We need a tethered camera crawler for surveying sewer pipes, about 150 a year, for contractors who now rent theirs. The crew stands at the shaft, drives it out on 120 m of cable and films the pipe. It has to work in round pipe from DN300 to DN800, and refitting it at the van between sizes is fine. From DN600 up, the operator must be able to put the lens on the pipe's centre from the surface, in under 15 s over the full travel. The camera must look ahead, straight at the wall, and all the way round a joint in 12 s or less without running out of turn. We want 1080p with zoom, its own light, a scale for cracks, and a view behind for backing out. Leave capacity to raise a 1 kg extra lamp. The head should come off with gloved hands.

In the larger pipes it should do 25 m/min and pull 100 N of cable drag on the level. It also has to climb a 25 degree ramp with little cable out, and turn on the spot. Keep it under 32 kg. It goes down on a rope through 1,000 mm shaft openings and must land on its wheels. Crews will drop it the last 100 mm, tip it on its nose and drive it into walls, and none of that may reach the camera. It works from -10 to 50 °C and under 10 m of water.

It has to plug into our existing reel: 72 V DC, two-core 9 mm cable, 4.1 ohm for the loop when warm, with a six-pin plug and an M32x1.5 coupling nut. Video and commands share those two cores. When it gets stuck they haul it out by the cable, so the anchorage must hold 2.5 kN.

# The design

**Two pipe sizes, one body**

The pipe range sets the layout. In DN800 I want big tyres for grip and clearance. In DN300 there is no room for them. One wheel size for everything would be too wide at one end or too low at the other. So the body gets six small wheels, 138 mm in diameter and 214 mm over the treads, and four 229 mm tyres bolt onto the outer four. With the tyres on, the middle pair hangs 45 mm clear and only idles.

In DN300 the small wheels put the pipe's centre 46 mm above the axles. The lowered lens is at 98, so it rides 52 above centre. The head sweeps a radius of about 62 as it turns, so its farthest corner is about 115 from the pipe's axis, against 150.

With the tyres on, each shoulder touches at 184 mm out and 104 below the axle. In DN600 the centre is then √(300² − 184²) − 104 = 133 above the axle, and in DN800 it is about 250. The lens must cover that band.

**Getting torque to six wheels in a narrow hull**

I expect about 28.5 kg, or 280 N. A 25° ramp takes 280 × sin 25° = 118 N, and the level pull takes 100 N plus rolling drag. Turning on the spot is harder. With a grip of 0.6, the tyres resist with 0.6 × 280 × 0.15 = 25 N m. Over a track of 316 that is 80 N a side, or 9 N m at the axles.

Each side has a 42 mm, 90 W planetary gearmotor giving 7.4 N m at 88 rpm. A 15:30 bevel pair turns that into about 13 N m at 44 rpm. Both sides together push 2 × 13 / 0.1145 = 227 N. Where the motors lie the bay is 68 wide at most and two motors abreast need 84, so they lie in tandem, one facing each way.

From the middle axle, drive goes to the front and rear through spur gears. A chain would need a tensioner inside a sealed case. One large idler per gap means 75 mm gears, which would push the hull's floor well below its present 32 mm under the axle. I use nine 25-tooth, module 1.5 gears a side. The three idlers in each gap keep all axles turning the same way. If one mesh carries the full 13 N m, the tooth load is 13 / 0.01875 = 693 N, about 140 MPa at the root. That calls for case-hardened 16MnCr5, hobbed, with ground bores. The bought bevel pinion's 7.4 / 0.0095 = 780 N makes about 260 MPa, and twice that at peak, for its maker to confirm.

The tyre's middle is 89 mm outside the outer bearing. I put a 100 mm drop at about 880 N on one tyre. The outer bearing, a 6203, then sees 880 × 122.5 / 33.5 = 3.2 kN, inside its 4.75 kN static rating. The 16 mm stub sees 880 × 82 / 402 = 180 MPa. Hence axles in cold-drawn 316, with a hard-chromed land under two pressure seals.

**Raising the lens without tilting it**

A single arm would tilt the camera as it rises. A scissor lift has many more pivots to keep clean in sewage. I choose a parallelogram with 250 mm arms swinging from 1° to 71°, which carries the lens from 98 to 330 above the axles.

I estimate the carrier and head at 3.4 kg. With the lamp the moment is 4.4 × 9.81 × 0.25 = 10.8 N m, and the arms add 0.7. A gearmotor straight on the shaft would have to give all of that and would need a brake. A Tr10x2 screw pushing a 28 mm crank needs at most about 360 N, so about 0.4 N m from a motor rated at 1 N m. The thread's lead angle is 4°, less than its friction angle, so it holds unpowered. The nut travels 39 mm at 3.7 mm/s, so a full rise takes about 11 s.

The screw, nut and crank hang in a sealed hood, and of the drive only the 15 mm shaft comes out. Two 4 mm cables climb to the carrier. Glands and clips grip them so that they only bend and never slide.

**A head that never runs out of turn**

Wires through a plain joint would limit the rotation and make the operator unwind it halfway round a pipe joint. So the fork turns endlessly on a hollow spindle with a 12-way slip ring, and the camera pans ±90° between its cheeks. Both axes use the same 3 W gearmotor and a 17:47 reduction: 0.25 × 47 / 17 = 0.69 N m before losses, at about 40°/s. Most of that is there for seal drag.

The camera carries a 10x zoom block, four 3 W LEDs and two lasers 62 mm apart as the scale. Each pane sits on an O-ring from outside, so water presses it onto its seat. The spindle plugs into a socket and is held by two 37 mm knobs.

**Making it, and powering it**

At 150 a year I mill the hull, covers, lift and head from 6061-T6. A casting would still need every bearing bore and sealing face machined, and its pores could leak. Round parts are turned. Stainless goes where grit and knocks are worst, and the bail and bumper are bent from 304 rod. Only the small wheels' rubber tread is moulded.

At full load the robot takes about 4.4 A, so the cable drops 18 V and leaves 54 V. A bought converter for 36 to 75 V makes 24 V, and a power-line modem carries video and commands. A rear camera looks back over the cable.

**Building and servicing**

Axles and bevel gears go in first, while an anvil still fits in the empty bay. Motors, idlers, side covers and axle seals follow. Then come the electronics and deck, and the lift base with its drive already built in. Arms, carrier, head and wheels go on last, and the hull is filled with dry gas and leak-tested. A hatch reaches the drive board's plugs for lift and head. Jacking threads lift the side covers off squarely.

**Against the brief**

- DN300 to DN800: met, with the tyres off for the small end. The lens is centred from DN600 to DN800, but sits 52 mm high in DN300.
- Full lift in 15 s: met by calculation at 11 s, lamp included.
- View: ±90° pan, and a full turn in 9 s at 40°/s, met. Seal drag at -10 °C is to be tested.
- 1080p, zoom, light, scale and rear view: met. In 50 °C air the LEDs must dim, to about two thirds by my estimate. Their board is then near 75 °C; whether the zoom block stays under its 70 must be worked out.
- Head off with gloves: met in layout, to be tried.
- 25 m/min: met on the tyres, 44 × π × 0.229 = 32 on a flat floor and about 29 where they run on their shoulders in a round pipe. The small wheels give 16 to 19.
- 100 N pull, ramp and turning: met on torque. The ramp needs a grip of tan 25° = 0.47, so slimy pipe is to be tested. At about 845 mm long it can't turn right round inside DN800, only on a wider floor. That stays open: it must get shorter unless the buyer agrees.
- Under 32 kg: about 28.5 by adding up the parts, to be weighed.
- Shaft opening: met on size. With the lift down the centre of mass is about 8 mm behind the bail's pivots, by adding up the parts, so the bail bears on its catches. The robot hangs about 4° nose down and takes about 825 mm of the 1,000. A common 600 mm manhole would not pass it that way, which is the price of landing on its wheels. A jerk of twice the weight puts up to 280 × 65 / 71.6 = 254 MPa in the bail, over 304's 200, so it needs 10 mm rod, at 185.
- Drop: not shown. The 880 N supposes a flat landing on four tyres that give 19 mm each; a landing on one tyre or on the small treads, and the head's jolt, must be worked out, then tested. The tyres are held only by squeezed beads. I expect over 20 N m of grip against 13 a wheel at peak, but one tyre taking a whole side's 26 N m may slip, and would then need bonded beads.
- Walls and tipping: met by calculation only for the robot's own weight at rest. The bumper ends 37 mm ahead of the lowered camera when it looks forward, and 20 mm ahead when it is panned halfway. Its legs rise 9°, because a level bumper would reach 16 mm into a 25° ramp when the tyres touch it; this tip clears the ramp by 10. With the whole weight across the tip, each 14 mm leg sees 140 × 232 / 269 = 121 MPa. 304 yields at about 200, and a 10 mm leg would see 331 and bend. A sudden tip doubles the 121 to 242, so the legs must be 16 mm, at 162. Each leg's 33 N m presses the plate's top edge on the nose with 33 / 0.0425 = 776 N. That makes 776 × 20 / 240 = 65 MPa in the 8 mm plate, where 4 mm would see 259. A hard tip, and a run at full speed into a wall, whose 4 J aren't worked out yet, are to be tested.
- 10 m of water and -10 to 50 °C: to be tested.
- Reel: met on thread and power, with the M32x1.5 sleeve and 54 V at full load. The plug's pin layout must come from the buyer.
- 2.5 kN haul: 625 N on each of four M5 screws, 44 MPa against 210 for the softest stainless class, met there. The bought plug's anchor is to be pull-tested.

design.py (build123d, millimetres) builds the pieces and their assembly, and ends with product, the parts list, where each made piece names the folder of its shop programs. Its other words: bodies: what moves as one, the first standing still; joins: how the copies of a body hold; joints: a tree, each at 0 in the pose drawn; stops: copies that meet at the end of a range; loops: pins that close a linkage; couples: gears, screws, belts and cables; rolls: how it runs on the floor; cables: drawn only; order: each copy with the way it comes from, and how far; show: about six seconds of the product at work; along: threaded on before the wire is fixed; yearly: how many are made in a year; spec: the ratings, loads, sizes and flows of such a product; drives: what moves each axis; tools: tool points with their payload. Part 1 of 4:

FILE: design.py
"""Pipe inspection crawler: six geared axles, a parallelogram lift and a pan-and-rotate camera head.

The robot drives toward -y. Pieces of the body have their origin on the middle axle, those of the fork on the rotate
axis at the socket's mouth, those of the camera on the pan axis. Turned pieces stand on z.
"""

import contextlib
import copy
import functools
import itertools
import math

from build123d import *


# ---------------------------------------------------------------- wheels
TYRE_D, TYRE_W, TRACK = 229, 76, 316
TREAD_PITCHES, TREAD_DEPTH, TREAD_PHASE = 12, 4, 8
AXLE_Z = TYRE_D / 2
AXLE_PITCH = 150
AXLE_YS = (-AXLE_PITCH, 0, AXLE_PITCH)
BEAD_D, FLANGE_D, RIM_W, RIM_WALL, RIM_DISC, RIM_BORE = 102, 128, 56, 3, 4, 40  # bead seat of a 4-inch rim
BEAD_SQUEEZE, BEAD_STRETCH = 2, 1  # what each flange presses into the tyre, and its bore under the seat's
WHEEL_D, WHEEL_W, WHEEL_X, LUGS, LUG_DEPTH, LUG_GAP, CROWN_END = 138, 35, 72, 24, 4, 7, 20
HUB_D, HUB_WALL, HUB_WEB, HUB_BOSS_D, HUB_SETBACK, HUB_FLOOR = 108, 4, 8, 30, 19.5, 4
SPACER_D, SPACER_BORE, SPACER_FLOOR, SPIGOT_H = 84, 79, 5, 2
SPACER_L = TRACK / 2 - RIM_DISC - WHEEL_X - WHEEL_W
WHEEL_SCREW_R, RIM_SCREW_R = 34, 28

# ---------------------------------------------------------------- chassis and deck
HALF, BOTTOM, SPLIT, TOP, TOP_HALF, SLOPE = 54, -32, 36, 52, 31, 30
SHOULDER = TOP - (HALF - TOP_HALF) * math.tan(math.radians(SLOPE))
NOSE, NOSE_L, CHIN = -205, 16, 16
TAIL = 268
BAY_FRONT, BAY_STEP, BAY_REAR = -176, 176, 254
OPEN_HALF, BAY_HALF, RELIEF_HALF, BAY_R = 40, 29, 34, 9
LEDGE, FLOOR, REAR_FLOOR = 24, -28, -21
RELIEF_Y, RELIEF_L = 92, 72
RESISTOR_AT, PAD_EDGE = (-24, -86), -15  # the brake resistor's screw, and the edge of its pad
CASE_X, CASE_R = 40, 21.5  # floor and end radius of the gear case
COVER_T, COVER_L, COVER_PLUG, BOSS_D = 6, 364, 2, 48
BOSS_END = 90.5  # the boss carries the outer bearing into the wheel's dish
COVER_SCREWS = [(y, z) for y in range(-175, 176, 50) for z in (-28, 28)]
JACKING_HOLES = [(-100, 28), (100, -28)]  # M4, to lift the cover squarely off its bearings
DECK_SCREW_X, DECK_SEAT = 49, 39.5
DECK_SCREWS = [(s * DECK_SCREW_X, y) for s in (-1, 1) for y in range(-183, 0, 42)]
BASE_SCREWS = [(s * DECK_SCREW_X, y) for s in (-1, 1) for y in (43, 105, 195, 258)]
ROOF_END, DECK_TOP, HATCH_HALF, HATCH_T, HATCH_FRONT, HATCH_REAR = 34, 42, 27, 5, -150, 26
DECK_ROOF, HATCHWAY_HALF, HATCH_RIM, HATCH_SUNK = 43, 16, 9, 2
HATCH_SCREWS = [(s * 22.5, HATCH_FRONT + 5 + k * 41.5) for s in (-1, 1) for k in range(5)]
SOCKET_Z, SOCKET_RECESS, SOCKET_DEPTH, CAP_T, CAP_PAD = 20, 27, 7, 4, 3
CAP_SCREWS = [(x, SOCKET_Z + z) for x in (-19.5, 19.5) for z in (-16, 16)]
PLATE_T, PLATE_TOP, PLATE_BOTTOM, PLATE_GAP, PLATE_WEB = 8, 33, -15, 31.5, -4
PLATE_SCREWS = [(s * x, z) for s in (-1, 1) for x, z in ((42, 25.5), (26, -9.5))]
BUMPER_D, BUMPER_X, BUMPER_Z, BUMPER_R, BUMPER_ROOT, BUMPER_LEG, BUMPER_RISE = 14, 43, 4, 21, 60, 163, 9  # it ends 20 ahead of the lowered camera's sweep, and clears a ramp of 25 degrees
COLLAR_D, COLLAR_L, BUMPER_BORE = 18, 6, BUMPER_D + 0.1
BAIL_D, BAIL_X, BAIL_Z, EAR_L, EAR_TOP = 9, 65, 47, 20, 56
BAIL_Y, BAIL_TAIL, BAIL_FLAT = -37, 23, 34  # just ahead of the centre of mass, so that on the rope the tails bear on their catches
BAIL_LEG, BAIL_V, BAIL_R, BAIL_SUNK, BAIL_PIN_L = 386, 50, 16, 6.5, 20
STOP_YS, STOP_Z, STOP_D, STOP_L, STOP_SEAT = (-197, 235), 31.5, 10, 15, 12
BAIL_DIP = math.degrees(math.atan2(BAIL_Z - STOP_Z, STOP_YS[1] - BAIL_Y) - math.asin((BAIL_D + STOP_D) / 2 / math.hypot(BAIL_Z - STOP_Z, STOP_YS[1] - BAIL_Y)))
CATCH, CATCH_L = (-25, 28), 8  # on a screw of each side cover; they stop the bail short of upright, clear of the lift
BAIL_UP = math.degrees(math.atan2(CATCH[0] - BAIL_Y, BAIL_Z - CATCH[1]) + math.acos((0.98 * BAIL_D + STOP_D / 2) / math.dist(CATCH, (BAIL_Y, BAIL_Z))))
TETHER_Z, SLEEVE_PILOT, SLEEVE_FLANGE, SLEEVE_T, SLEEVE_L, SLEEVE_THREAD, SLEEVE_BORE = 2, 26, 60, 8, 36, 32, 20
SLEEVE_SCREW_R, TETHER_PLUG_L = 24, 62
NOSE_SOCKET, TETHER_SOCKET = (16, 12, 22, 10), (20, 14, 23.6, 14)  # thread, its length, flange, recess
DRIVE_BOARD, DRIVE_BOARD_Y, STANDOFF_L, BOARD_T = (78, 128), -78.5, 6, 1.6
DRIVE_BOARD_HOLES = [(x, y) for x in (-34.5, 34.5) for y in (-57, 57)]
DRIVE_PLUGS = {"supply": (22, 64), "lift motor": (6, 64), "left motor": (-18, 64), "right motor": (14, -64), "brake": (-23, -64), "nose": (-8, -64),
               "head": (8, 18), "switches": (0, 10), "modem": (-8, 18), "monitor": (12, 27)}  # on the board; those of lift and head lie under the hatch
DRIVE_PEGS = [(DRIVE_PLUGS[name][0] + x, math.copysign(59.4, DRIVE_PLUGS[name][1]))  # of the Micro-Fit sockets
              for name, xs in (("lift motor", [0]), ("brake", [0]), ("left motor", [-2.35, 2.35]), ("right motor", [-2.35, 2.35])) for x in xs]
MODULE_YS, MODULE_SCREW_X, MODULE_H = (200, 236), 33, 12  # converter and modem

# ---------------------------------------------------------------- wheel drive
MODULE, TEETH, GEAR_FACE, BACKLASH, QUENCH_R = 1.5, 25, 9.5, 0.15, 0.5
GEAR_STEP = MODULE * TEETH
IDLER_YS = [s * k * GEAR_STEP for s in (-1, 1) for k in (1, 2, 3)]
AXLE_D, SEAT_D, STUB_D, AXLE_END, KEY = 15, 17, 16, 112, 5  # seals and wheel sit on the stub, which gear and outer bearing clear; keyways to DIN 6885
AXLE_COLLAR_D, AXLE_COLLAR = 20, 1.5
AXLE_BEARING, WHEEL_BEARING = (AXLE_D, 32, 9), (SEAT_D, 40, 12)  # 6002 inside, 6203 outside
COVER_BORE = WHEEL_BEARING[1]  # H7: the 6203 is pressed onto its axle, and the cover slides over the outer ring, whose load stands still
IDLER_ASIDE = 4  # an idler beside an axle passes the 6203 that far off its place, and is slid into mesh before its pin goes in
AXLE_SEAL = (STUB_D, 28, 7)
AXLE_SHIM, END_FLOAT = (SEAT_D, 24, 1), 0.05  # DIN 988, picked to leave that float; it closes the stack from bearing to bearing
INNER_BEARING_X, OUTER_BEARING_X, GEAR_X = CASE_X - AXLE_BEARING[2], 63, CASE_X + AXLE_COLLAR
GEAR_L = OUTER_BEARING_X - END_FLOAT - AXLE_SHIM[2] - GEAR_X
STUB_FROM = OUTER_BEARING_X + WHEEL_BEARING[2] + 1
SQUARE_KEY_L = 10  # the gears' keys have square ends and bear over their whole length
GEAR_KEY, WHEEL_KEY, BEVEL_KEY = (49.5, SQUARE_KEY_L + KEY), (101, 16), (25.7, SQUARE_KEY_L + KEY)  # each keyseat's place along the axle, and its length
PIN_D, PIN_L, NEEDLE_D, NEEDLE_L, IDLER_L = 8, 24, 12, 10, 11.4
APEX_X, BEVEL_TEETH, BEVEL_FACE, BEVEL_START = 7, (15, 30), 8, 18
MOTOR_Y, BRACKET_T, BRACKET_HALF, BRACKET_SCREW_Z, BRACKET_DOWEL_Z, BRACKET_PILOT = 47, 12, 23, 16, 8, 2.2
BRIDGE_FROM, BRIDGE_HALF, BRIDGE_R, PIER_XS, PIER_YS = 33, 10, 7, (-13.5, -4.5), (13.5, 21)  # the bracket's bridge over the pinion, on two piers
MOTOR_SHOULDER, PINION_SHIM, PINION_BACK = (13, 3), (10, 16, 0.5), 13  # from the motor's face; the shim (DIN 988) is picked to set the mesh
PINION_SPACER_L = PINION_BACK - PINION_SHIM[2] - MOTOR_SHOULDER[1]
IDLER_BEARING, PINION_BEARING = (PIN_D, NEEDLE_D, NEEDLE_L), (7, 11, 9)  # HK0810, HK0709
NEEDLE, CUP_WALL = 1.5, 0.5
DOWEL_D, DOWEL_L, DOWEL_OUT = 4, 10, 4.5
DRIVE_MOTOR = dict(d=42, gear=50, can=65, encoder=10, boss=25, shaft=10, reach=32, flat=19.5, pilot=10, circle=35, holes=(0, 90, 180, 270), thread=4)

# ---------------------------------------------------------------- lift
LIFT_POSE, ARM_T, ARM_R = 27.5, 7, 8
LIFT_REST, LIFT_RANGE, ARM_L = 1, 70, 250  # a rise of 232; at rest the carrier is 5 over the deck
LIFT_MIDDLE = LIFT_REST + LIFT_RANGE / 2
LOWER_PIVOT, UPPER_PIVOT = (65, 62), (105, 78)
SPAN = (UPPER_PIVOT[0] - LOWER_PIVOT[0], UPPER_PIVOT[1] - LOWER_PIVOT[1])
LOWER_KNEE, UPPER_KNEE = (105, 14), (70, 10)
LOWER_X, UPPER_X, LUG_X, BLOCK_X = 41.6, 32.3, 40.5, 49
BASE_HALF, BASE_TOP, BLOCK_TOP = 59, 50, 86
HOOD_HALF, HOOD_FRONT, HOOD_TOP = 31, 47, 92
HOOD_KNEE, HOOD_LOW, HOOD_REAR = 144, 71, 260
WELL_HALF, WELL_FRONT, WELL_TOP, CRANK_ROOM, CRANK_ROOF = 23.5, 52, 66.5, 15, 89.5
VALVE_Z, VALVE_D, BASE_SUNK = 70, 24, 1.5
LUG_SCREWS = [(s * x, 66) for s in (-1, 1) for x in (30, 37)]  # they shut the threads for the lead clamps of an extra lamp
REAR_CAMERA_Z, REAR_CAMERA_LEAD, REAR_CAMERA_T, REAR_CAMERA_SCREWS = 60.5, (-16, 0), 3, [(-27, 0), (27, 0)]  # on the hood's rear face
SHAFT_D, SQUARE, PIVOT_D, BUSH_D, SHOULDER_SUNK = 15, 11, 8, 10, 2
SHAFT_GROUND = SHAFT_D - 0.08  # the lift shaft before its hard chrome, which brings it to 15 e7
LIFT_SEAL, LIFT_BUSH, LIFT_WASHER, CRANK_KEY_L = (SHAFT_D, 21, 3), (SHAFT_D, 21, 8), (SHAFT_D + 0.2, 26, 1.2), 25
LIFT_BORE_L = 0.5 + 2 * LIFT_SEAL[2] + LIFT_BUSH[2]
LIFT_CABLE, GLAND_GRIP, GLAND_L, GLAND_FLARE = 4, 10, 21, 20  # beyond its grip each gland flares, so that the cable bends no tighter than that radius
HOOD_GLAND, HOOD_GLAND_AIM = (20, 51, 75), 45  # its seat, and how far it looks upward: along the middle of the cable's swing
CLIPS, CLIP_DROP, CLIP_REACH, CLIP_SPACER, CLIP_BAND, CLIP_LOOP = (85, 115), 4, 9, 12, 9, 7.4  # two cable clips on each lower arm, counted from its tip
LOWER_SLOPE = math.degrees(math.atan2(LOWER_KNEE[1], ARM_L - LOWER_KNEE[0]))
CRANK_L, CRANK_TIP, CRANK_R, CRANK_LEG, CRANK_WEB, CRANK_HALF, CRANK_GAP, TRUNNION_D = 28, 39, 10.5, 9, 14.5, 13.9, 9, 8
CRANK_POSE = LIFT_POSE - LIFT_MIDDLE
LEAD_D, LEAD_PITCH, LEAD_END, ROD_D, ROD_DROP, NUT_L = 10, 2, 136, 6, 15, 20
SCREW_Z = UPPER_PIVOT[1] - CRANK_L
NUT_Y = UPPER_PIVOT[0] - CRANK_L * math.tan(math.radians(CRANK_POSE))
FRAME_HALF, FRAME_FRONT, FRAME_REAR, FRAME_BOTTOM, WINDOW = 23, 63, 164, 28, (74, 156)
FRAME_SCREWS = [(x, y) for x in (-19, 19) for y in (88, 122)]
SWITCH_X, SWITCH_GAP, SWITCH_YS = 19, 0.8, [UPPER_PIVOT[0] + s * 26 for s in (-1, 1)]  # each is set by turning it on its screw
LEAD_BEARING, KEEPER_HALF, KEEPER_T = (7, 19, 10), 14, 2  # 30/7
LIFT_MOTOR = dict(d=32, gear=34, can=42, encoder=10, boss=16, shaft=6, reach=20, flat=12, circle=26, holes=(45, 135, 225, 315), thread=3)
COUPLING_D, COUPLING_L, COUPLING_SCREWS = 16, 19, (4, 14)
STRIP_FROM, STRIP_TO, STRIP_T, STRIP_SCREWS, POST_AT, POST_D, POST_L = 16, 174, 2, (26, 95, 164), 100, 10, 29.5
STRIP_SLOPE = math.degrees(math.atan2(UPPER_KNEE[1], ARM_L - UPPER_KNEE[0]))

# ---------------------------------------------------------------- carrier (origin on its lower pivot) and head socket
HEAD_RISE, CARRIER_FRONT, CARRIER_HALF, CARRIER_BOTTOM, CARRIER_TOP, WING_T = 32, -20, 31.2, -9, 62, 7
CARRIER_STEP, CARRIER_REAR, CARRIER_CHIN, CARRIER_ROOM = 12, 50, 8.5, 21
CARRIER_GLAND, CARRIER_GLAND_AIM, GLAND_ROOM = (13, -7, 3), 25, 8  # it grips on the pivot's axis and looks that far down; a spanner has 8 round it
CARRIER_VALVE_Y = 15
WING = [(42, 43, 16), (58, 33, 10), (60, 18, 10), (69, 1, 22), (63, -15, 8), (65, -29, 7), (41, -29, 6), (33, -41, 5)]
WING_SCREWS = [(s * x, z) for s in (-1, 1) for x, z in ((52, 26), (57, -22))]
SOCKET_L, SOCKET_T, SOCKET_HALF, PLUG_D, PLUG_L, LOCK_Y = 31, 5, 23, 26, 26, 11
PLUG_STEP, PLUG_TIP_D = 17, 22  # the O-ring sits on the thin tip, so it passes clear of the lock screws' holes
PLUG_RING, SOCKET_FLOOR = 20, 32  # the O-ring seals only for the last 2, against 1.5 cm3 of air round the connector: 0.5 bar, 19 N
GUIDE_Y, GUIDE_R, GUIDE_L = 4.5, 11.5, 8  # the socket's guide pin finds the spindle's slot 10 before the contacts meet
CONNECTOR_D, CONNECTOR_RECESS, CONNECTOR_T, INSERT_D, INSERT_LUG = 14, 10, 2, 16, 3
CONNECTOR_SCREWS = [(-14, 3), (14, 3)]  # off the middle, so that the flange fits one way only
KNOB_D, KNOB_L = 37, 37
LOCK_SEAT_D, LOCK_TIP_D, LOCK_DRAW, LOCK_SCREW_L = 7.5, 2, 0.2, 35  # the cones catch 2.3 short of home; their seats lie off the screws' axis, so they draw the plug onto its step

# ---------------------------------------------------------------- head: lengths count forward from the socket's mouth
HEAD_MODULE, HEAD_TEETH, HEAD_BACKLASH, HEAD_FACE, HEAD_WHEEL_L, HEAD_KEY = 0.8, (17, 47), 0.08, 4, 7, 3
HEAD_STEP = HEAD_MODULE * sum(HEAD_TEETH) / 2
HEAD_MOTOR = dict(d=20, gear=18, can=24, encoder=6, boss=7, shaft=4, reach=17, flat=13, circle=15, holes=(0, 180), thread=2.5)
HEAD_BEARING, HEAD_SEAL, HEAD_LIP, WIRE_BORE = (15, 24, 5), (18, 24, 3), 21.5, 8  # 6802
ROTATE_BEARING = AXLE_BEARING
PAN_SEAL, PAN_RAMP = (20, 26, 3), (1, 2.8)  # the trunnions lead the seals' lips on over a ramp of 20 degrees
CAP_REAR, DRUM_REAR, PLUG_END, MOTOR_FACE, DRUM_ROOM, DRUM_FRONT = 11, 17, 26, 36, 86, 90
CAP_BOSS, CAP_BOSS_D, ROTATE_SEALS, BEARING_1, SPINDLE_END = 0.5, 40, 4, 8.5, 35.7
BEARING_2 = BEARING_1 + ROTATE_BEARING[2] + HEAD_WHEEL_L
SPINDLE_CLIP = BEARING_2 + ROTATE_BEARING[2] + 0.05
DRUM_R, DRUM_HALF, CHEEK_HALF, ROOM_R, LOBE_R, GEAR_ROOM = 43, 32, 34, 26.5, 12, 20.5
DRUM_SCREWS = [(x, z) for x in (-25, 25) for z in (-26.5, 26.5)]
MOTOR_PLATE_SCREWS = [(-14.5, 19), (14.5, 19), (0, -30)]
SLIP_SCREW_X, SLIP_ROTOR_D, SLIP_ROTOR_OUT = 19.5, 5.3, 4.8
SLIP_TUBE, SPINDLE_BORE, SPINDLE_MOUTH = (5, 8, 14), 7.7, (10, 9)  # a soft tube turns the rotor; it is free of the spindle in the wider mouth
PAN_MOTOR = 72
PAN_IDLER = PAN_MOTOR + HEAD_STEP
PAN_AXIS = PAN_IDLER + HEAD_MODULE * HEAD_TEETH[1]
PAN_RANGE, PAN_STOP_R, PAN_BEARING_X, PAN_FLOOR = 90, 19, 35.5, 41.5
HOME_R, MAGNET_D, MAGNET_L = 22, 6, 3  # the magnet passes the head board's Hall switch when the camera looks ahead
CHEEK_BOSS, CHEEK_BOSS_D, PAN_SEALS = 26.4, 29, 29.6
CHEEK_REAR, CHEEK_KNEE, CHEEK_TIP, TIP_X, GEAR_CHEEK_X, WIRE_CHEEK_X, LID_T = 50, 162, 176, 39.5, 50, 44.5, 2
CHEEK_ROOM, CHEEK_SEAT, CHEEK_ROW, WIRE_WAY = 62, 5, 28.5, 67.5
CHEEK_SCREWS = [(-f, s * CHEEK_ROW) for f in (64, 85) for s in (-1, 1)]
CHEEK_DOWELS = [(-74.5, s * CHEEK_ROW) for s in (-1, 1)]
LID_SCREWS = [(-f, s * CHEEK_ROW) for f in (55.5, 105, 154) for s in (-1, 1)]
HEAD_BOARD, HEAD_BOARD_NOTCH, HEAD_BOARD_AT, HEAD_BOARD_X, HEAD_BOARD_T = (57, 40), (12, 9), 91.5, 38, 1.2
HEAD_BOARD_HOLES = [(-21, 17), (-21, -17), (24.5, 17), (24.5, -17)]

# ---------------------------------------------------------------- camera
FACE, FACE_T, FACE_HALF, FACE_TOP, LOBE_HALF, LOBE_TIP = -45, 12, 30.5, 36, 12.5, 44.2
LENS_D, LENS_GLASS, LED_D, LED_GLASS, GLASS_T, BEZEL_T = 38.5, 42, 11.5, 16, 3, 4.5
WINDOW_T, LENS_WAY, LED_LENS_D, SCREW_RING = FACE_T - BEZEL_T, 34, 10, 4  # the window plate, its openings and the O-rings round its screws
LEDS = [(x, z) for x in (-17.75, 17.75) for z in (-24.75, 24.75)]
FACE_SCREWS = [(x, z) for x in (-23.7, 23.7) for z in (-12.3, 12.3)]
LASER_Z, LASER_PORT, LASER_D = 31, 12, 6
BLOCK_REAR, HOUSING_REAR, HOUSING_HALF, CAMERA_ROOM, ROOM_REAR = -16, 30, 27, (41, 46), 26
COOLING_XS, COOLING_YS, COOLING_W, COOLING_DEPTH = range(-21, 22, 7), (-11, 19), 3.5, 1.5  # grooves in the housing's top and bottom
LED_FLOOR, LED_LENS_L, ZOOM_FRONT, ZOOM_BRACKET_T = -28, 11, -22.5, 1.5
LED_BOARD_T, LED_PAD_T = 0.8, 0.3  # a thin board, on a thermal pad under each LED
LED_SCREWS = [(x, z) for x in (-10, 10) for z in (-27, 27)]
ZOOM_EARS, ZOOM_SCREWS = [(0, -26), (0, 26)], [(-11, -16.5), (11, 16.5)]
TRUNNION_IN, TRUNNION_SEAT, TRUNNION_ENDS = 20.6, CHEEK_BOSS - 0.4, (49.6, 40.5)

# ---------------------------------------------------------------- standard sizes
PITCH = {2: 0.4, 2.5: 0.45, 3: 0.5, 4: 0.7, 5: 0.8, 6: 1, 8: 1.25}
CLEAR = {2: 2.4, 2.5: 2.9, 3: 3.4, 4: 4.5, 5: 5.5, 6: 6.6}
COUNTERBORE = {2.5: 5, 3: 6, 4: 7.6, 5: 9.5}
GROOVE = {1: (1.4, 0.75), 1.5: (2.2, 1.15), 2: (2.7, 1.5)}  # O-ring cord: width and depth of its groove
HEADS = {"ISO4762": {2: (3.8, 2, 1.5), 2.5: (4.5, 2.5, 2), 3: (5.5, 3, 2.5), 4: (7, 4, 3), 5: (8.5, 5, 4), 6: (10, 6, 5)},
         "ISO7380": {3: (5.7, 1.65, 2), 4: (7.6, 2.2, 2.5), 5: (9.5, 2.75, 3), 6: (10.5, 3.3, 4)}}  # across, high, key
RING_GRIP, PIN_GRIP = 0.012, 0.03  # how much a bearing's seat (M7) and a pressed pin's hole are under size
SEAL_GRIP = 0.07  # how much a shaft seal is over size
SCREW_STANDARDS = {"Cap": "ISO4762", "Button": "ISO7380"}
X, Y, Z = Vector(1, 0, 0), Vector(0, 1, 0), Vector(0, 0, 1)
CUT = Mode.SUBTRACT
UP = (Align.CENTER, Align.CENTER, Align.MIN)


# ================================================================ sketches and features
def level(z):
    """Sketch plane (x, y); it extrudes upward."""
    return Plane.XY.offset(z)


def side(x):
    """Sketch plane (y, z); it extrudes toward +x."""
    return Plane.YZ.offset(x)


def front(y):
    """Sketch plane (x, z); it extrudes forward, toward -y."""
    return Plane.XZ.offset(-y)


def at(point, way, across=None):
    """A place whose z points along way."""
    return Location(Plane(point, x_dir=across or (Y if abs(way.X) > 0.9 else X), z_dir=way))


def polar(r, angles):
    return [(r * math.cos(math.radians(a)), r * math.sin(math.radians(a))) for a in angles]


def on_top(z, points, way=1):
    return [at((x, y, z), Z * way) for x, y in points]


def on_side(x, points, way=1):
    return [at((x, y, z), X * way) for y, z in points]


def on_front(y, points, way=1):
    return [at((x, y, z), -Y * way) for x, z in points]


def outline(*corners):
    """A face through the corners (u, v) or (u, v, radius)."""
    if sum(a[0] * b[1] - a[1] * b[0] for a, b in zip(corners, corners[1:] + corners[:1])) < 0:
        corners = corners[::-1]
    points, runs = [Vector(c[0], c[1]) for c in corners], []
    for k, corner in enumerate(corners):
        here, r = points[k], corner[2] if len(corner) > 2 else 0
        back, on = (points[k - 1] - here).normalized(), (points[(k + 1) % len(points)] - here).normalized()
        half = math.acos(max(-1, back.dot(on))) / 2
        runs.append([here + back * (r / math.tan(half)), here + (back + on).normalized() * (r / math.sin(half) - r), here + on * (r / math.tan(half))] if r else [here])
    edges = []
    for run, following in zip(runs, runs[1:] + runs[:1]):
        if len(run) == 3:
            edges.append(Edge.make_three_point_arc(*run))
        if (following[0] - run[-1]).length > 1e-6:
            edges.append(Edge.make_line(run[-1], following[0]))
    return Face(Wire(edges))


def mirrored(*corners):
    """An outline from its right half."""
    return outline(*corners, *[(-c[0], *c[1:]) for c in corners[::-1] if c[0]])


def oblong(u0, u1, v0, v1, r=0):
    return outline((u0, v0, r), (u1, v0, r), (u1, v1, r), (u0, v1, r))


def disc(d, u=0, v=0):
    return Face(Wire.make_circle(d / 2, Plane((u, v, 0))))


def belt(*circles):
    """The face inside a taut line round the circles (u, v, r), given anticlockwise; one may come twice."""
    lines = []
    for a, b in zip(circles, circles[1:] + circles[:1]):
        turn = math.atan2(b[1] - a[1], b[0] - a[0]) - math.acos((a[2] - b[2]) / math.dist(a[:2], b[:2]))
        lines.append((turn, *[Vector(c[0] + c[2] * math.cos(turn), c[1] + c[2] * math.sin(turn)) for c in (a, b)]))
    edges = []
    for c, before, after in zip(circles, lines[-1:] + lines, lines):
        middle = before[0] + (after[0] - before[0]) % math.tau / 2
        edges += [Edge.make_three_point_arc(before[2], (c[0] + c[2] * math.cos(middle), c[1] + c[2] * math.sin(middle)), after[1]), Edge.make_line(after[1], after[2])]
    return Face(Wire(edges))


def grown(face, by):
    """The face with its outline moved outward."""
    bigger = Face(face.outer_wire().offset_2d(by))
    return bigger if bigger.normal_at().Z > 0 else -bigger


def turned(profile):
    """The section of a turned piece from (radius, z) or (radius, z, corner radius)."""
    return Plane.XZ * outline(*profile)


def tool(*steps):
    """The room that a drill or reamer leaves, from (diameter, depth) pairs; its mouth is at z = 0."""
    return Solid.revolve(turned([(0, -steps[0][1]), *[(d / 2, -depth) for d, depth in steps], (0, -steps[-1][1])]), 360, Axis.Z)


def hole(d, depth):
    return tool((d, 0), (d, depth))


def seat(d, depth, lead=0.5):
    """A bore with a lead-in."""
    return tool((d + 2 * lead, 0), (d, lead), (d, depth))


def tapped(d, depth):
    """A blind thread, with the core hole running on under it."""
    return tool((d, 0), (d, depth), (d - PITCH[d], depth), (d - PITCH[d], depth + 2 * PITCH[d]))


def counterbored(d, sunk, depth):
    return tool((COUNTERBORE[d], 0), (COUNTERBORE[d], sunk), (CLEAR[d], sunk), (CLEAR[d], depth))


def drill(room, places):
    """Cuts that room out of the piece being built, at each place."""
    add([place * room for place in places], mode=CUT)


def groove(plane, line, cord):
    """Cuts an O-ring's groove, centred on the outline of line, into the face that looks along the plane's normal."""
    width, depth = GROOVE[cord]
    ring = Face(grown(line, width / 2).outer_wire(), [grown(line, -width / 2).outer_wire()])
    extrude(plane * ring, depth, dir=-plane.z_dir, mode=CUT)


def keyseat(z, length, width, shaft_d):
    """A closed keyway (P9) on the +x side of a shaft."""
    half = width / 2 - 0.015
    extrude(side(shaft_d / 2 - 0.6 * width) * oblong(-half, half, z - length / 2, z + length / 2, half), 2 * width, mode=CUT)


def keyway_top(shaft_d, width):
    return shaft_d / 2 + 0.46 * width


def keyway_section(shaft_d, width, corner=0):
    """A keyway on the +x side of a hub's bore; in a hub that is quenched it is a little deeper, with round corners."""
    top = keyway_top(shaft_d, width) + 0.3 * corner
    return outline((0, -width / 2), (top, -width / 2, corner), (top, width / 2, corner), (0, width / 2))


def keyway(shaft_d, width, length, corner=0):
    extrude(keyway_section(shaft_d, width, corner), length, mode=CUT)


def tooth_half(module, teeth, backlash, r):
    """Half of the angle that a 20 degree involute tooth takes at radius r."""
    involute = lambda a: math.tan(a) - a
    base = module * teeth / 2 * math.cos(math.radians(20))
    return (math.pi / 2 - backlash / module) / teeth + involute(math.radians(20)) - involute(math.acos(min(1, base / r)))


def gear_face(module, teeth, backlash):
    """A spur gear's outline, with a tooth on +x."""
    pitch = module * teeth / 2
    tip, root, foot = pitch + module, pitch - 1.25 * module, max(pitch * math.cos(math.radians(20)), pitch - 0.9 * module)
    half = lambda r: tooth_half(module, teeth, backlash, r)
    spot = lambda r, a: Vector(r * math.cos(a), r * math.sin(a))
    edges, fillet_end = [], half(foot) + 0.17 * module / root
    for k in range(teeth):
        a, b = k * math.tau / teeth, (k + 1) * math.tau / teeth
        flank = lambda way: [spot(r, a + way * half(r)) for r in (foot, pitch, tip)]
        edges += [Edge.make_line(spot(root, a - fillet_end), flank(-1)[0]), Edge.make_three_point_arc(*flank(-1)), Edge.make_line(flank(-1)[2], flank(1)[2]),
                  Edge.make_three_point_arc(*flank(1)[::-1]), Edge.make_line(flank(1)[0], spot(root, a + fillet_end)), Edge.make_line(spot(root, a + fillet_end), spot(root, b - fillet_end))]
    return Face(Wire(edges))


def cut_teeth(module, teeth, backlash, z0, z1):
    """Cuts the gaps of a spur gear into a blank."""
    gaps = Face(disc(module * (teeth + 4)).outer_wire(), [gear_face(module, teeth, backlash).outer_wire()])
    extrude(level(z0) * gaps, z1 - z0, dir=Z, mode=CUT)


def ring_profile(bore, d, length, lead=0.3):
    """A ring with its bore and outside broken at both ends."""
    a, b = bore / 2, d / 2
    return [(a + lead, 0), (b - lead, 0), (b, lead), (b, length - lead), (b - lead, length), (a + lead, length), (a, length - lead), (a, lead)]


def rod_path(start, heading, toward, moves):
    """The centre line of a bent rod, from ("FEED", mm), ("TURN", degrees) and ("BEND", degrees, radius)."""
    here, edges = Vector(start), []
    for word, amount, *radius in moves:
        if word == "FEED":
            edges.append(Edge.make_line(here, here := here + heading * amount))
        elif word == "TURN":
            toward = toward.rotate(Axis((0, 0, 0), heading), amount)
        else:
            centre, spin = here + toward * radius[0], Axis((0, 0, 0), heading.cross(toward))
            edges.append(Edge.make_three_point_arc(here, centre - toward.rotate(spin, amount / 2) * radius[0], here := centre - toward.rotate(spin, amount) * radius[0]))
            heading, toward = heading.rotate(spin, amount), toward.rotate(spin, amount)
    return Wire(edges)


# ---------------------------------------------------------------- outlines that several pieces share
def body_section(bottom):
    return mirrored((HALF, bottom), (HALF, SHOULDER), (TOP_HALF, TOP))


def gear_case(more=0):
    return belt((-AXLE_PITCH, 0, CASE_R + more), (AXLE_PITCH, 0, CASE_R + more))


def opening(more=0):
    return oblong(-OPEN_HALF - more, OPEN_HALF + more, BAY_FRONT - more, BAY_REAR + more, BAY_R + more)


def hatchway(more=0):
    return oblong(-HATCHWAY_HALF - more, HATCHWAY_HALF + more, HATCH_FRONT + HATCH_RIM - more, HATCH_REAR - HATCH_RIM + more, BAY_R + more)


def well(more=0):
    return oblong(-WELL_HALF - more, WELL_HALF + more, WELL_FRONT - more, BAY_REAR + more, 6 + more)


def carrier_room(more=0):
    return oblong(-CARRIER_ROOM - more, CARRIER_ROOM + more, CARRIER_BOTTOM + 5 - more, CARRIER_TOP - 4 + more, 6.5 + more)


def drum_room(more=0):
    middle, lobe = (0, 0, ROOM_R + more), LOBE_R + more
    return belt(middle, (0, HEAD_STEP, lobe), middle, (0, -HEAD_STEP, lobe))


def cheek_room(more=0):
    r, rear, fore = GEAR_ROOM + more, more - CHEEK_ROOM, -PAN_AXIS - GEAR_ROOM - more
    return outline((fore, -r, r), (rear, -r, 4.5 + more), (rear, r, 4.5 + more), (fore, r, r))


def face_outline():
    upper = [(FACE_HALF, FACE_TOP, 10), (LOBE_HALF, FACE_TOP, 10), (0, LOBE_TIP, 8)]
    return mirrored(*[(u, -v, r) for u, v, r in upper[::-1]], *upper)


def drum_outline():
    bulge = math.sqrt(DRUM_R ** 2 - CHEEK_HALF ** 2)
    box = oblong(-DRUM_HALF, DRUM_HALF, -CHEEK_HALF, CHEEK_HALF, 1)
    both = box.fuse(disc(2 * DRUM_R) & oblong(-bulge, bulge, -DRUM_R - 1, DRUM_R + 1)).clean().face()
    return both.fillet_2d(8.5, [corner for corner in both.vertices() if abs(abs(corner.X) - bulge) < 0.01])


def led_bays(more=0):
    half, waist, top, neck = 25.5 + more, CAMERA_ROOM[0] / 2 + more, 30.5 + more, 17 - more
    upper = [(waist, neck, 1.2), (half, neck, 2.2 + more), (half, top, 6 + more)]
    return mirrored(*[(u, -v, r) for u, v, r in upper[::-1]], *upper)


SEAL_LINES = {"side": (lambda: gear_case(2.1), 1.5), "deck": (lambda: opening(2.9), 2), "lift": (lambda: well(3.2), 2), "end": (lambda: disc(32.5), 1.5),
              "carrier": (lambda: carrier_room(2.3), 1.5), "drum": (lambda: drum_room(2.3), 1.5), "cheek": (lambda: disc(25.5), 1.5),
              "lid": (lambda: cheek_room(2.1), 1.5), "face": (lambda: grown(face_outline(), -2.3), 1.5), "hatch": (lambda: hatchway(2.3), 1.5),
              "connector": (lambda: disc(18.5), 1.5), "camera": (lambda: disc(12.5), 1.5),
              "lens": (lambda: disc(38.5), 1.5), "lamp": (lambda: disc(14), 1), "screw": (lambda: disc(SCREW_RING), 1)}  # centre line and cord of each O-ring


def seal_groove(plane, which):
    line, cord = SEAL_LINES[which]
    groove(plane, line(), cord)


# ================================================================ body
def make_chassis():
    with BuildPart() as chassis:
        extrude(side(0) * outline((NOSE, SPLIT), (NOSE, BOTTOM + CHIN), (NOSE + CHIN, BOTTOM), (TAIL, BOTTOM), (TAIL, SPLIT)), HALF, both=True)
        extrude(front(NOSE) * body_section(SPLIT), -NOSE_L)
        # motor bay, with a ledge for the board and a raised floor for the converter
        extrude(level(LEDGE) * opening(), SPLIT - LEDGE, mode=CUT)
        extrude(level(FLOOR) * oblong(-BAY_HALF, BAY_HALF, BAY_FRONT, BAY_STEP, BAY_R), SPLIT - FLOOR, mode=CUT)
        extrude(level(REAR_FLOOR) * oblong(-BAY_HALF, BAY_HALF, AXLE_PITCH, BAY_REAR - BAY_R), SPLIT - REAR_FLOOR, mode=CUT)
        extrude(level(REAR_FLOOR) * oblong(-OPEN_HALF, OPEN_HALF, BAY_STEP + 2, BAY_REAR, BAY_R), SPLIT - REAR_FLOOR, mode=CUT)
        for y in (-RELIEF_Y, RELIEF_Y):
            extrude(level(FLOOR) * oblong(-RELIEF_HALF, RELIEF_HALF, y - RELIEF_L / 2, y + RELIEF_L / 2, BAY_R), SPLIT - FLOOR, mode=CUT)
        wall, fore, rear = -RELIEF_HALF, BAY_R - RELIEF_Y - RELIEF_L / 2, RELIEF_L / 2 - RELIEF_Y - BAY_R
        pad = outline((wall - 1, fore), (wall, fore), (wall, fore + BAY_R, BAY_R), (PAD_EDGE, fore + BAY_R, 4), (PAD_EDGE, rear - BAY_R, 4), (wall, rear - BAY_R, BAY_R), (wall, rear), (wall - 1, rear))
        extrude(level(FLOOR) * pad, REAR_FLOOR - FLOOR)
        drill(tapped(3, 7.5), on_top(REAR_FLOOR, [RESISTOR_AT]))
        seal_groove(level(SPLIT), "deck")
        drill(tapped(4, 10), on_top(SPLIT, DECK_SCREWS))
        drill(tapped(5, 10), on_top(SPLIT, BASE_SCREWS))
        drill(tapped(3, 7), on_top(LEDGE, [(x, y + DRIVE_BOARD_Y) for x, y in DRIVE_BOARD_HOLES]))
        drill(tapped(3, 7), on_top(REAR_FLOOR, [(s * MODULE_SCREW_X, y) for s in (-1, 1) for y in MODULE_YS]))
        # gear cases
        for s in (1, -1):
            extrude(side(s * CASE_X) * gear_case(), s * (HALF - CASE_X), mode=CUT)
            seal_groove(Plane((s * HALF, 0, 0), Y, X * s), "side")
            axles = [(y, 0) for y in AXLE_YS]
            drill(seat(AXLE_BEARING[1] - RING_GRIP, AXLE_BEARING[2]), on_side(s * CASE_X, axles, s))
            drill(hole(AXLE_BEARING[1] - 6, CASE_X - BAY_HALF), on_side(s * CASE_X, axles, s))
            drill(seat(PIN_D - PIN_GRIP, CASE_X - BAY_HALF, 0.3), on_side(s * CASE_X, [(y, 0) for y in IDLER_YS], s))
            bracket = s * (BRACKET_T / 2 - MOTOR_Y)
            drill(counterbored(5, 5.3, CASE_X - BAY_HALF), on_side(s * CASE_X, [(bracket, z) for z in (-BRACKET_SCREW_Z, BRACKET_SCREW_Z)], s))
            drill(seat(DOWEL_D - PIN_GRIP, CASE_X - BAY_HALF, 0.3), on_side(s * CASE_X, [(bracket, z) for z in (-BRACKET_DOWEL_Z, BRACKET_DOWEL_Z)], s))
            drill(tapped(4, 7.5), on_side(s * HALF, COVER_SCREWS, s))
            drill(tapped(4, 9.5), on_side(s * HALF, [(y, STOP_Z) for y in STOP_YS], s))
        # nose: under the cap, a socket for a sonde or sonar, M16x1.5
        drill(tool((SOCKET_RECESS, 0), (SOCKET_RECESS, SOCKET_DEPTH), (16, SOCKET_DEPTH), (16, BAY_FRONT - NOSE)), on_front(NOSE, [(0, SOCKET_Z)]))
        seal_groove(Plane((0, NOSE, SOCKET_Z), X, -Y), "end")
        drill(tapped(5, 9.5), on_front(NOSE, CAP_SCREWS + PLATE_SCREWS))
        # tail: the tether sleeve's seat
        drill(seat(SLEEVE_PILOT, TAIL - BAY_REAR), on_front(TAIL, [(0, TETHER_Z)], -1))
        seal_groove(Plane((0, TAIL, TETHER_Z), X, Y), "end")
        drill(tapped(5, 9.5), on_front(TAIL, [(x, z + TETHER_Z) for x, z in polar(SLEEVE_SCREW_R, range(45, 360, 90))], -1))
    return chassis.part


def make_side_cover():
    """z is measured outward from the face that seals."""
    axles, boss_top = [(y, 0) for y in AXLE_YS], BOSS_END - HALF
    with BuildPart() as cover:
        extrude(oblong(-COVER_L / 2, COVER_L / 2, BOTTOM, -BOTTOM, 6), COVER_T)
        extrude(gear_case(-0.3), -COVER_PLUG)
        with Locations(*axles):
            Cylinder(BOSS_D / 2, boss_top, align=UP)
        chamfer(cover.edges().group_by(Axis.Z)[-1], 1)
        drill(seat(COVER_BORE, OUTER_BEARING_X + WHEEL_BEARING[2] - HALF + COVER_PLUG, 0.3), on_top(-COVER_PLUG, axles, -1))
        drill(seat(AXLE_SEAL[1], 2 * AXLE_SEAL[2] + 0.5), on_top(boss_top, axles))
        drill(hole(AXLE_SEAL[1] - 2, boss_top), on_top(boss_top, axles))
        drill(seat(PIN_D + 0.05, 6.4, 0.3), on_top(-COVER_PLUG, [(y, 0) for y in IDLER_YS], -1))
        drill(hole(CLEAR[4], COVER_T), on_top(COVER_T, COVER_SCREWS))
        drill(hole(4, COVER_T), on_top(COVER_T, JACKING_HOLES))
    return cover.part


def make_deck():
    start = NOSE + NOSE_L + 0.3
    with BuildPart() as deck:
        extrude(front(ROOF_END) * body_section(SPLIT), ROOF_END - start)
        extrude(level(SPLIT) * oblong(-HALF, HALF, ROOF_END, TAIL), DECK_TOP - SPLIT)
        for s in (1, -1):  # the bail's ears
            extrude(level(SPLIT) * oblong(s * TOP_HALF, s * HALF, BAIL_Y - EAR_L / 2, BAIL_Y + EAR_L / 2), EAR_TOP - SPLIT)
        # room over the drive board, the way in to its plugs, and the well of the lift's drive
        extrude(level(SPLIT) * oblong(-RELIEF_HALF, RELIEF_HALF, BAY_FRONT, ROOF_END - 5, BAY_R), DECK_ROOF - SPLIT, mode=CUT)
        extrude(level(SPLIT) * hatchway(), TOP - SPLIT, mode=CUT)
        seal_groove(level(TOP), "hatch")
        drill(tapped(3, 6), on_top(TOP, HATCH_SCREWS))
        extrude(level(SPLIT) * well(), DECK_TOP - SPLIT, mode=CUT)
        seal_groove(level(DECK_TOP), "lift")
        drill(tool((8, 0), (8, TOP - DECK_SEAT), (CLEAR[4], TOP - DECK_SEAT), (CLEAR[4], TOP - SPLIT)), on_top(TOP, DECK_SCREWS))
        drill(hole(CLEAR[5], DECK_TOP - SPLIT), on_top(DECK_TOP, BASE_SCREWS))
        for s in (1, -1):
            drill(seat(PIVOT_D, BAIL_SUNK, 0.3), on_side(s * HALF, [(BAIL_Y, BAIL_Z)], s))  # the screw's shoulder takes the bending
            drill(tapped(6, 12.5), on_side(s * (HALF - BAIL_SUNK), [(BAIL_Y, BAIL_Z)], s))
    return deck.part


def make_hatch():
    """The raised panel on the deck; it closes the way to the drive board's plugs."""
    with BuildPart() as hatch:
        extrude(oblong(-HATCH_HALF, HATCH_HALF, HATCH_FRONT, HATCH_REAR, 3), HATCH_T)
        drill(counterbored(3, HATCH_SUNK, HATCH_T), on_top(HATCH_T, HATCH_SCREWS))
    return hatch.part


def make_socket_cap():
    screws = [(x, z - SOCKET_Z) for x, z in CAP_SCREWS]
    with BuildPart() as cap:
        extrude(oblong(-25.5, 25.5, -21.5, 21.5, 5.5), CAP_T)
        extrude(mirrored((12, -19, 1), (12, -12, 3), (19, -9, 2), (13, 3, 20), (13, 21.5)), CAP_T + CAP_PAD)  # grip pad, widest between the screws
        drill(hole(CLEAR[5], CAP_T), on_top(CAP_T, screws))
    return cap.part


def make_bumper_plate():
    ear = (HALF - PLATE_GAP) / 2
    with BuildPart() as plate:
        extrude(mirrored((38, PLATE_BOTTOM, 8), (HALF, -4, 8), (HALF, PLATE_TOP, ear), (PLATE_GAP, PLATE_TOP, ear), (PLATE_GAP, PLATE_WEB, 16)), PLATE_T)
        drill(hole(CLEAR[5], PLATE_T), on_top(PLATE_T, PLATE_SCREWS))
        drill(hole(BUMPER_BORE + 0.2, PLATE_T), on_top(PLATE_T, [(s * BUMPER_X, BUMPER_Z) for s in (-1, 1)]))
    return plate.part


BUMPER_MOVES = [("FEED", BUMPER_ROOT), ("BEND", BUMPER_RISE, BUMPER_R), ("FEED", BUMPER_LEG), ("TURN", -90), ("BEND", 90, BUMPER_R), ("FEED", 2 * (BUMPER_X - BUMPER_R)),
                ("BEND", 90, BUMPER_R), ("FEED", BUMPER_LEG), ("TURN", 90), ("BEND", BUMPER_RISE, BUMPER_R), ("FEED", BUMPER_ROOT)]
BUMPER_START = ((-BUMPER_X, 0, 0), -Y, Z)


def make_bumper():
    """Each leg is TIG-welded all round to the front of its collar, as the collar is to the plate, and plug-welded from behind; no crevice is left open."""
    with BuildPart() as bumper:
        sweep(Plane(BUMPER_START[0], z_dir=-Y) * disc(BUMPER_D), rod_path(*BUMPER_START, BUMPER_MOVES))
    return bumper.part


COLLAR = ring_profile(BUMPER_BORE, COLLAR_D, COLLAR_L)


def make_bumper_collar():
    with BuildPart() as collar:
        revolve(turned(COLLAR))
    return collar.part


BAIL_SLANT = (BAIL_X - BAIL_R) / math.sin(math.radians(BAIL_V))
BAIL_MOVES = [("FEED", BAIL_LEG), ("BEND", BAIL_V, BAIL_R), ("FEED", BAIL_SLANT), ("BEND", 180 - 2 * BAIL_V, BAIL_R), ("FEED", BAIL_SLANT), ("BEND", BAIL_V, BAIL_R), ("FEED", BAIL_LEG)]
BAIL_EYE_D = 8.5
BAIL_START = ((-BAIL_X, -BAIL_TAIL, 0), Y, X)

def make_bail():
    """The lowering bail, with hammered eyes that run on as tails; its origin is on the pivot."""
    flat = oblong(-0.2 * BAIL_D, 0.2 * BAIL_D, -0.98 * BAIL_D, 0.98 * BAIL_D)
    rod = Face(Wire([Edge.make_three_point_arc(*polar(BAIL_D / 2, (a - 45, a, a + 45))) for a in (-90, 0, 90, 180)]))
    flat_end, round_again = BAIL_FLAT - BAIL_TAIL, BAIL_FLAT - BAIL_TAIL + 1.2 * BAIL_D
    leg = ("FEED", BAIL_LEG - BAIL_TAIL - round_again)
    with BuildPart() as bail:
        sweep(front(round_again) * Pos(-BAIL_X, 0) * rod, rod_path((-BAIL_X, round_again, 0), Y, X, [leg, *BAIL_MOVES[1:-1], leg]))
        for x in (-BAIL_X, BAIL_X):
            extrude(front(flat_end) * Pos(x, 0) * flat, BAIL_FLAT)
            loft([front(flat_end) * Pos(x, 0) * flat, front(round_again) * Pos(x, 0) * rod], ruled=True)
        drill(hole(BAIL_EYE_D, 4 * BAIL_X), on_side(2 * BAIL_X, [(0, 0)]))
    return bail.part


BAIL_STOP = [(CLEAR[4] / 2, 0), (STOP_D / 2, 0), (STOP_D / 2, STOP_L - 0.3), (STOP_D / 2 - 0.3, STOP_L), (3.75, STOP_L), (3.75, STOP_SEAT), (CLEAR[4] / 2, STOP_SEAT)]


def make_bail_stop():
    with BuildPart() as stop:
        revolve(turned(BAIL_STOP))
    return stop.part


BAIL_CATCH = ring_profile(CLEAR[4], STOP_D, CATCH_L)


def make_bail_catch():
    with BuildPart() as catch:
        revolve(turned(BAIL_CATCH))
    return catch.part


# M32x1.5 outside for the tether's coupling nut, M20x1 inside for the six-pin socket
SLEEVE = [(SLEEVE_BORE / 2, -6), (SLEEVE_PILOT / 2 - 0.55, -6), (SLEEVE_PILOT / 2 - 0.03, -5.5), (SLEEVE_PILOT / 2 - 0.03, 0), (SLEEVE_FLANGE / 2 - 0.5, 0), (SLEEVE_FLANGE / 2, 0.5),
          (SLEEVE_FLANGE / 2, SLEEVE_T - 0.5), (SLEEVE_FLANGE / 2 - 0.5, SLEEVE_T), (SLEEVE_THREAD / 2, SLEEVE_T), (SLEEVE_THREAD / 2, SLEEVE_L - 20), (14.8, SLEEVE_L - 20), (14.8, SLEEVE_L - 16),
          (SLEEVE_THREAD / 2, SLEEVE_L - 16), (SLEEVE_THREAD / 2, SLEEVE_L - 1.2), (SLEEVE_THREAD / 2 - 1.2, SLEEVE_L), (12.5, SLEEVE_L), (12, SLEEVE_L - 0.5), (12, SLEEVE_T), (SLEEVE_BORE / 2, SLEEVE_T)]


def make_tether_sleeve():
    with BuildPart() as sleeve:
        revolve(turned(SLEEVE))
        drill(hole(CLEAR[5], SLEEVE_T), on_top(SLEEVE_T, polar(SLEEVE_SCREW_R, range(45, 360, 90))))
    return sleeve.part


# ================================================================ wheel drive
def axle_profile(start):
    """z is the distance from the robot's middle; a driven axle starts further in and has a circlip's groove (DIN 471)."""
    r, clip = AXLE_D / 2, [(AXLE_D / 2, BEVEL_START - 1.15), (7.15, BEVEL_START - 1.15), (7.15, BEVEL_START - 0.05), (AXLE_D / 2, BEVEL_START - 0.05)]
    return [(0, start), (r - 0.5, start), (r, start + 0.5), *clip * (start < BEVEL_START), (r, CASE_X), (AXLE_COLLAR_D / 2, CASE_X), (AXLE_COLLAR_D / 2, GEAR_X), (SEAT_D / 2, GEAR_X),
            (SEAT_D / 2, STUB_FROM - 1), (STUB_D / 2, STUB_FROM), (STUB_D / 2, AXLE_END - 2), (STUB_D / 2 - 1, AXLE_END), (3, AXLE_END), (3, AXLE_END - 12), (2.5, AXLE_END - 12), (2.5, AXLE_END - 15), (0, AXLE_END - 15)]


AXLE, DRIVEN_AXLE = axle_profile(INNER_BEARING_X), axle_profile(BEVEL_START - 3)


def make_axle():
    with BuildPart() as axle:
        revolve(turned(AXLE))
        keyseat(*GEAR_KEY, KEY, SEAT_D)
        keyseat(*WHEEL_KEY, KEY, STUB_D)
    return axle.part


def make_driven_axle():
    with BuildPart() as axle:
        revolve(turned(DRIVEN_AXLE))
        keyseat(*BEVEL_KEY, KEY, AXLE_D)
        keyseat(*GEAR_KEY, KEY, SEAT_D)
        keyseat(*WHEEL_KEY, KEY, STUB_D)
    return axle.part


def gear_blank(bore, tip, hub, z0, z1, length, root=0):
    """A gear's blank: teeth from z0 to z1, a hub to each end; root is the gusset at the far hub's foot."""
    a, b, c = bore / 2, hub / 2, tip / 2
    return [(a + 0.3, 0), *[(b, 0), (b, z0)] * (z0 > 0), (c, z0), (c, z1), *[(b + root, z1), *[(b, z1 + root)] * (root > 0), (b, length)] * (z1 < length), (a + 0.3, length), (a, length - 0.3), (a, 0.3)]


def axle_gear_blank(stock=0):
    return gear_blank(SEAT_D + 0.02 - stock, MODULE * (TEETH + 2), 27, 0, GEAR_FACE, GEAR_L, 1)


def idler_blank(stock=0):
    return gear_blank(NEEDLE_D - RING_GRIP - stock, MODULE * (TEETH + 2), 18, (IDLER_L - GEAR_FACE) / 2, (IDLER_L + GEAR_FACE) / 2, IDLER_L)


def make_axle_gear():
    with BuildPart() as gear:
        revolve(turned(axle_gear_blank()))
        cut_teeth(MODULE, TEETH, BACKLASH, 0, GEAR_L)
        keyway(SEAT_D, KEY, GEAR_L, QUENCH_R)
    return gear.part


def make_idler_gear():
    with BuildPart() as gear:
        revolve(turned(idler_blank()))
        cut_teeth(MODULE, TEETH, BACKLASH, 0, IDLER_L)
    return gear.part


def make_motor_bracket():
    """The motor's face lies on z = 0, with its shaft along +z; +x is toward the bay's wall. The bearing in its bridge carries the shaft's end, beyond the pinion."""
    wall, top = BAY_HALF - APEX_X, BRIDGE_FROM + PINION_BEARING[2]
    bridge = [(PIER_XS[0], PIER_YS[1], 2), (PIER_XS[1], PIER_YS[1], 2), (PIER_XS[1], BRIDGE_HALF, 4.5), (BRIDGE_R, BRIDGE_HALF, BRIDGE_R)]
    with BuildPart() as bracket:
        extrude(outline((-BRACKET_HALF, -BRACKET_HALF, 16), (wall, -BRACKET_HALF), (wall, BRACKET_HALF), (-BRACKET_HALF, BRACKET_HALF, 16)), BRACKET_T)
        extrude(level(BRACKET_T) * outline(*bridge, *[(u, -v, r) for u, v, r in bridge[::-1]]), top - BRACKET_T)
        extrude(side(0) * oblong(-PIER_YS[0], PIER_YS[0], BRACKET_T, BRIDGE_FROM, 3.2), BRACKET_HALF, both=True, mode=CUT)
        drill(seat(DRIVE_MOTOR["boss"] + 0.05, BRACKET_PILOT), on_top(0, [(0, 0)], -1))
        drill(hole(PINION_SHIM[1] + 1, BRACKET_T), on_top(BRACKET_T, [(0, 0)]))
        drill(seat(PINION_BEARING[1] - PIN_GRIP, PINION_BEARING[2], 0.3), on_top(top, [(0, 0)]))
        drill(seat(DOWEL_D + 0.05, DOWEL_OUT + 1.5, 0.3), on_side(wall, [(s * BRACKET_DOWEL_Z, BRACKET_T / 2) for s in (-1, 1)]))
        drill(counterbored(4, 5, BRACKET_T), on_top(BRACKET_T, polar(DRIVE_MOTOR["circle"] / 2, DRIVE_MOTOR["holes"])))
        drill(tapped(5, 12), on_side(wall, [(s * BRACKET_SCREW_Z, BRACKET_T / 2) for s in (-1, 1)]))
    return bracket.part


PINION_SPACER = ring_profile(DRIVE_MOTOR["shaft"] + 0.1, 14, PINION_SPACER_L)


def make_pinion_spacer():
    """With its shim it sets the pinion's mounting distance, and takes its thrust to the shaft's shoulder."""
    with BuildPart() as spacer:
        revolve(turned(PINION_SPACER))
    return spacer.part


# ================================================================ wheels
HUB_SEAT, HUB_BORE = AXLE_END - WHEEL_X, STUB_D + 0.06  # the axle's end bears here; the bore is anodised, and greased when the wheel goes on
HUB_END = HUB_SEAT + HUB_FLOOR
HUB = [(HUB_BORE / 2 + 0.5, HUB_SETBACK), (HUB_D / 2 - HUB_WALL, HUB_SETBACK), (HUB_D / 2 - HUB_WALL, 0), (HUB_D / 2, 0), (HUB_D / 2, WHEEL_W), (SPACER_BORE / 2 - 0.05, WHEEL_W),
       (SPACER_BORE / 2 - 0.05, WHEEL_W + SPIGOT_H - 0.5), (SPACER_BORE / 2 - 0.55, WHEEL_W + SPIGOT_H), (HUB_BOSS_D / 2, WHEEL_W + SPIGOT_H), (HUB_BOSS_D / 2, HUB_END - 1),
       (HUB_BOSS_D / 2 - 1, HUB_END), (3.5, HUB_END), (3.5, HUB_SEAT), (HUB_BORE / 2, HUB_SEAT), (HUB_BORE / 2, HUB_SETBACK + 0.5)]
WHEEL_SCREWS, RIM_SCREWS = polar(WHEEL_SCREW_R, range(45, 360, 90)), polar(RIM_SCREW_R, range(0, 360, 90))


def make_wheel_hub():
    with BuildPart() as hub:
        revolve(turned(HUB))
        dish = Face(disc(HUB_D - 2 * HUB_WALL).outer_wire(), [disc(HUB_BOSS_D).outer_wire()])
        extrude(dish, WHEEL_W - HUB_WEB, dir=Z, mode=CUT)
        keyway(STUB_D, KEY, HUB_END)
        drill(hole(6, HUB_WEB + SPIGOT_H), on_top(WHEEL_W + SPIGOT_H, WHEEL_SCREWS))
    return hub.part


def make_wheel_tread():
    """Moulded onto the hub; the outer shoulder is coned to suit a small pipe."""
    r, crown, root = HUB_D / 2, WHEEL_D / 2, WHEEL_D / 2 - LUG_DEPTH
    lug_half = math.pi * crown / LUGS - LUG_GAP / 2
    with BuildPart() as tread:
        revolve(turned([(r, 0), (crown - 5, 0), (crown, 3), (crown, CROWN_END), (r + 5, WHEEL_W), (r, WHEEL_W)]))
        with BuildPart(mode=Mode.PRIVATE) as gap:
            revolve(turned([(root - 3, -1), (crown + 1, -1), (crown + 1, WHEEL_W + 1), (r + 2, WHEEL_W + 1), (root, CROWN_END), (root, 3)]), revolution_arc=360 / LUGS)
            for turn in (0, 360 / LUGS):
                extrude(Rot(0, 0, turn) * level(-2) * oblong(r, crown + 2, -lug_half, lug_half), WHEEL_W + 4, mode=CUT)
        with PolarLocations(0, LUGS):
            add(gap.part, mode=CUT)
    return tread.part


SPACER = [(SPACER_BORE / 2 + 0.4, 0), (SPACER_D / 2 - 0.4, 0), (SPACER_D / 2, 0.4), (SPACER_D / 2, SPACER_L - 0.5), (SPACER_D / 2 - 0.5, SPACER_L), (RIM_BORE / 2 - 0.05, SPACER_L),
          (RIM_BORE / 2 - 0.05, SPACER_L + 6.5), (RIM_BORE / 2 - 0.55, SPACER_L + 7), (17, SPACER_L + 7), (17, SPACER_L - SPACER_FLOOR), (SPACER_BORE / 2, SPACER_L - SPACER_FLOOR), (SPACER_BORE / 2, 0.4)]


def make_wheel_spacer():
    with BuildPart() as spacer:
        revolve(turned(SPACER))
        drill(hole(CLEAR[6], SPACER_FLOOR), on_top(SPACER_L, WHEEL_SCREWS))
        drill(hole(5, SPACER_FLOOR), on_top(SPACER_L, RIM_SCREWS))
    return spacer.part


RIM = [(RIM_BORE / 2 + 0.5, 0), (BEAD_D / 2 - 1, 0), (BEAD_D / 2, 1), (BEAD_D / 2, RIM_W / 2), (FLANGE_D / 2 - 1, RIM_W / 2), (FLANGE_D / 2, RIM_W / 2 + 1), (FLANGE_D / 2, RIM_W / 2 + RIM_WALL - 0.5),
       (FLANGE_D / 2 - 0.5, RIM_W / 2 + RIM_WALL), (BEAD_D / 2 - 1, RIM_W / 2 + RIM_WALL), (BEAD_D / 2 - RIM_WALL, RIM_W / 2 + 1), (BEAD_D / 2 - RIM_WALL, RIM_DISC + 2),
       (BEAD_D / 2 - RIM_WALL - 2, RIM_DISC), (RIM_BORE / 2 + 0.5, RIM_DISC), (RIM_BORE / 2, RIM_DISC - 0.5), (RIM_BORE / 2, 0.5)]


def make_rim_half():
    with BuildPart() as rim:
        revolve(turned(RIM))
        drill(hole(CLEAR[6], RIM_DISC), on_top(RIM_DISC, WHEEL_SCREWS))
        drill(hole(CLEAR[5], RIM_DISC), on_top(RIM_DISC, RIM_SCREWS))
    return rim.part


# ================================================================ lift
def gland_seats(seat_at, way):
    """The places of a pair of cable glands that look that way."""
    return [at((s * seat_at[0], *seat_at[1:]), way) for s in (1, -1)]


HOOD_GLANDS = gland_seats(HOOD_GLAND, (-Y).rotate(Axis.X, -HOOD_GLAND_AIM))
CARRIER_GLANDS = gland_seats(CARRIER_GLAND, Y.rotate(Axis.X, -CARRIER_GLAND_AIM))
REAR_CAMERA = at((0, HOOD_REAR, REAR_CAMERA_Z), Y)
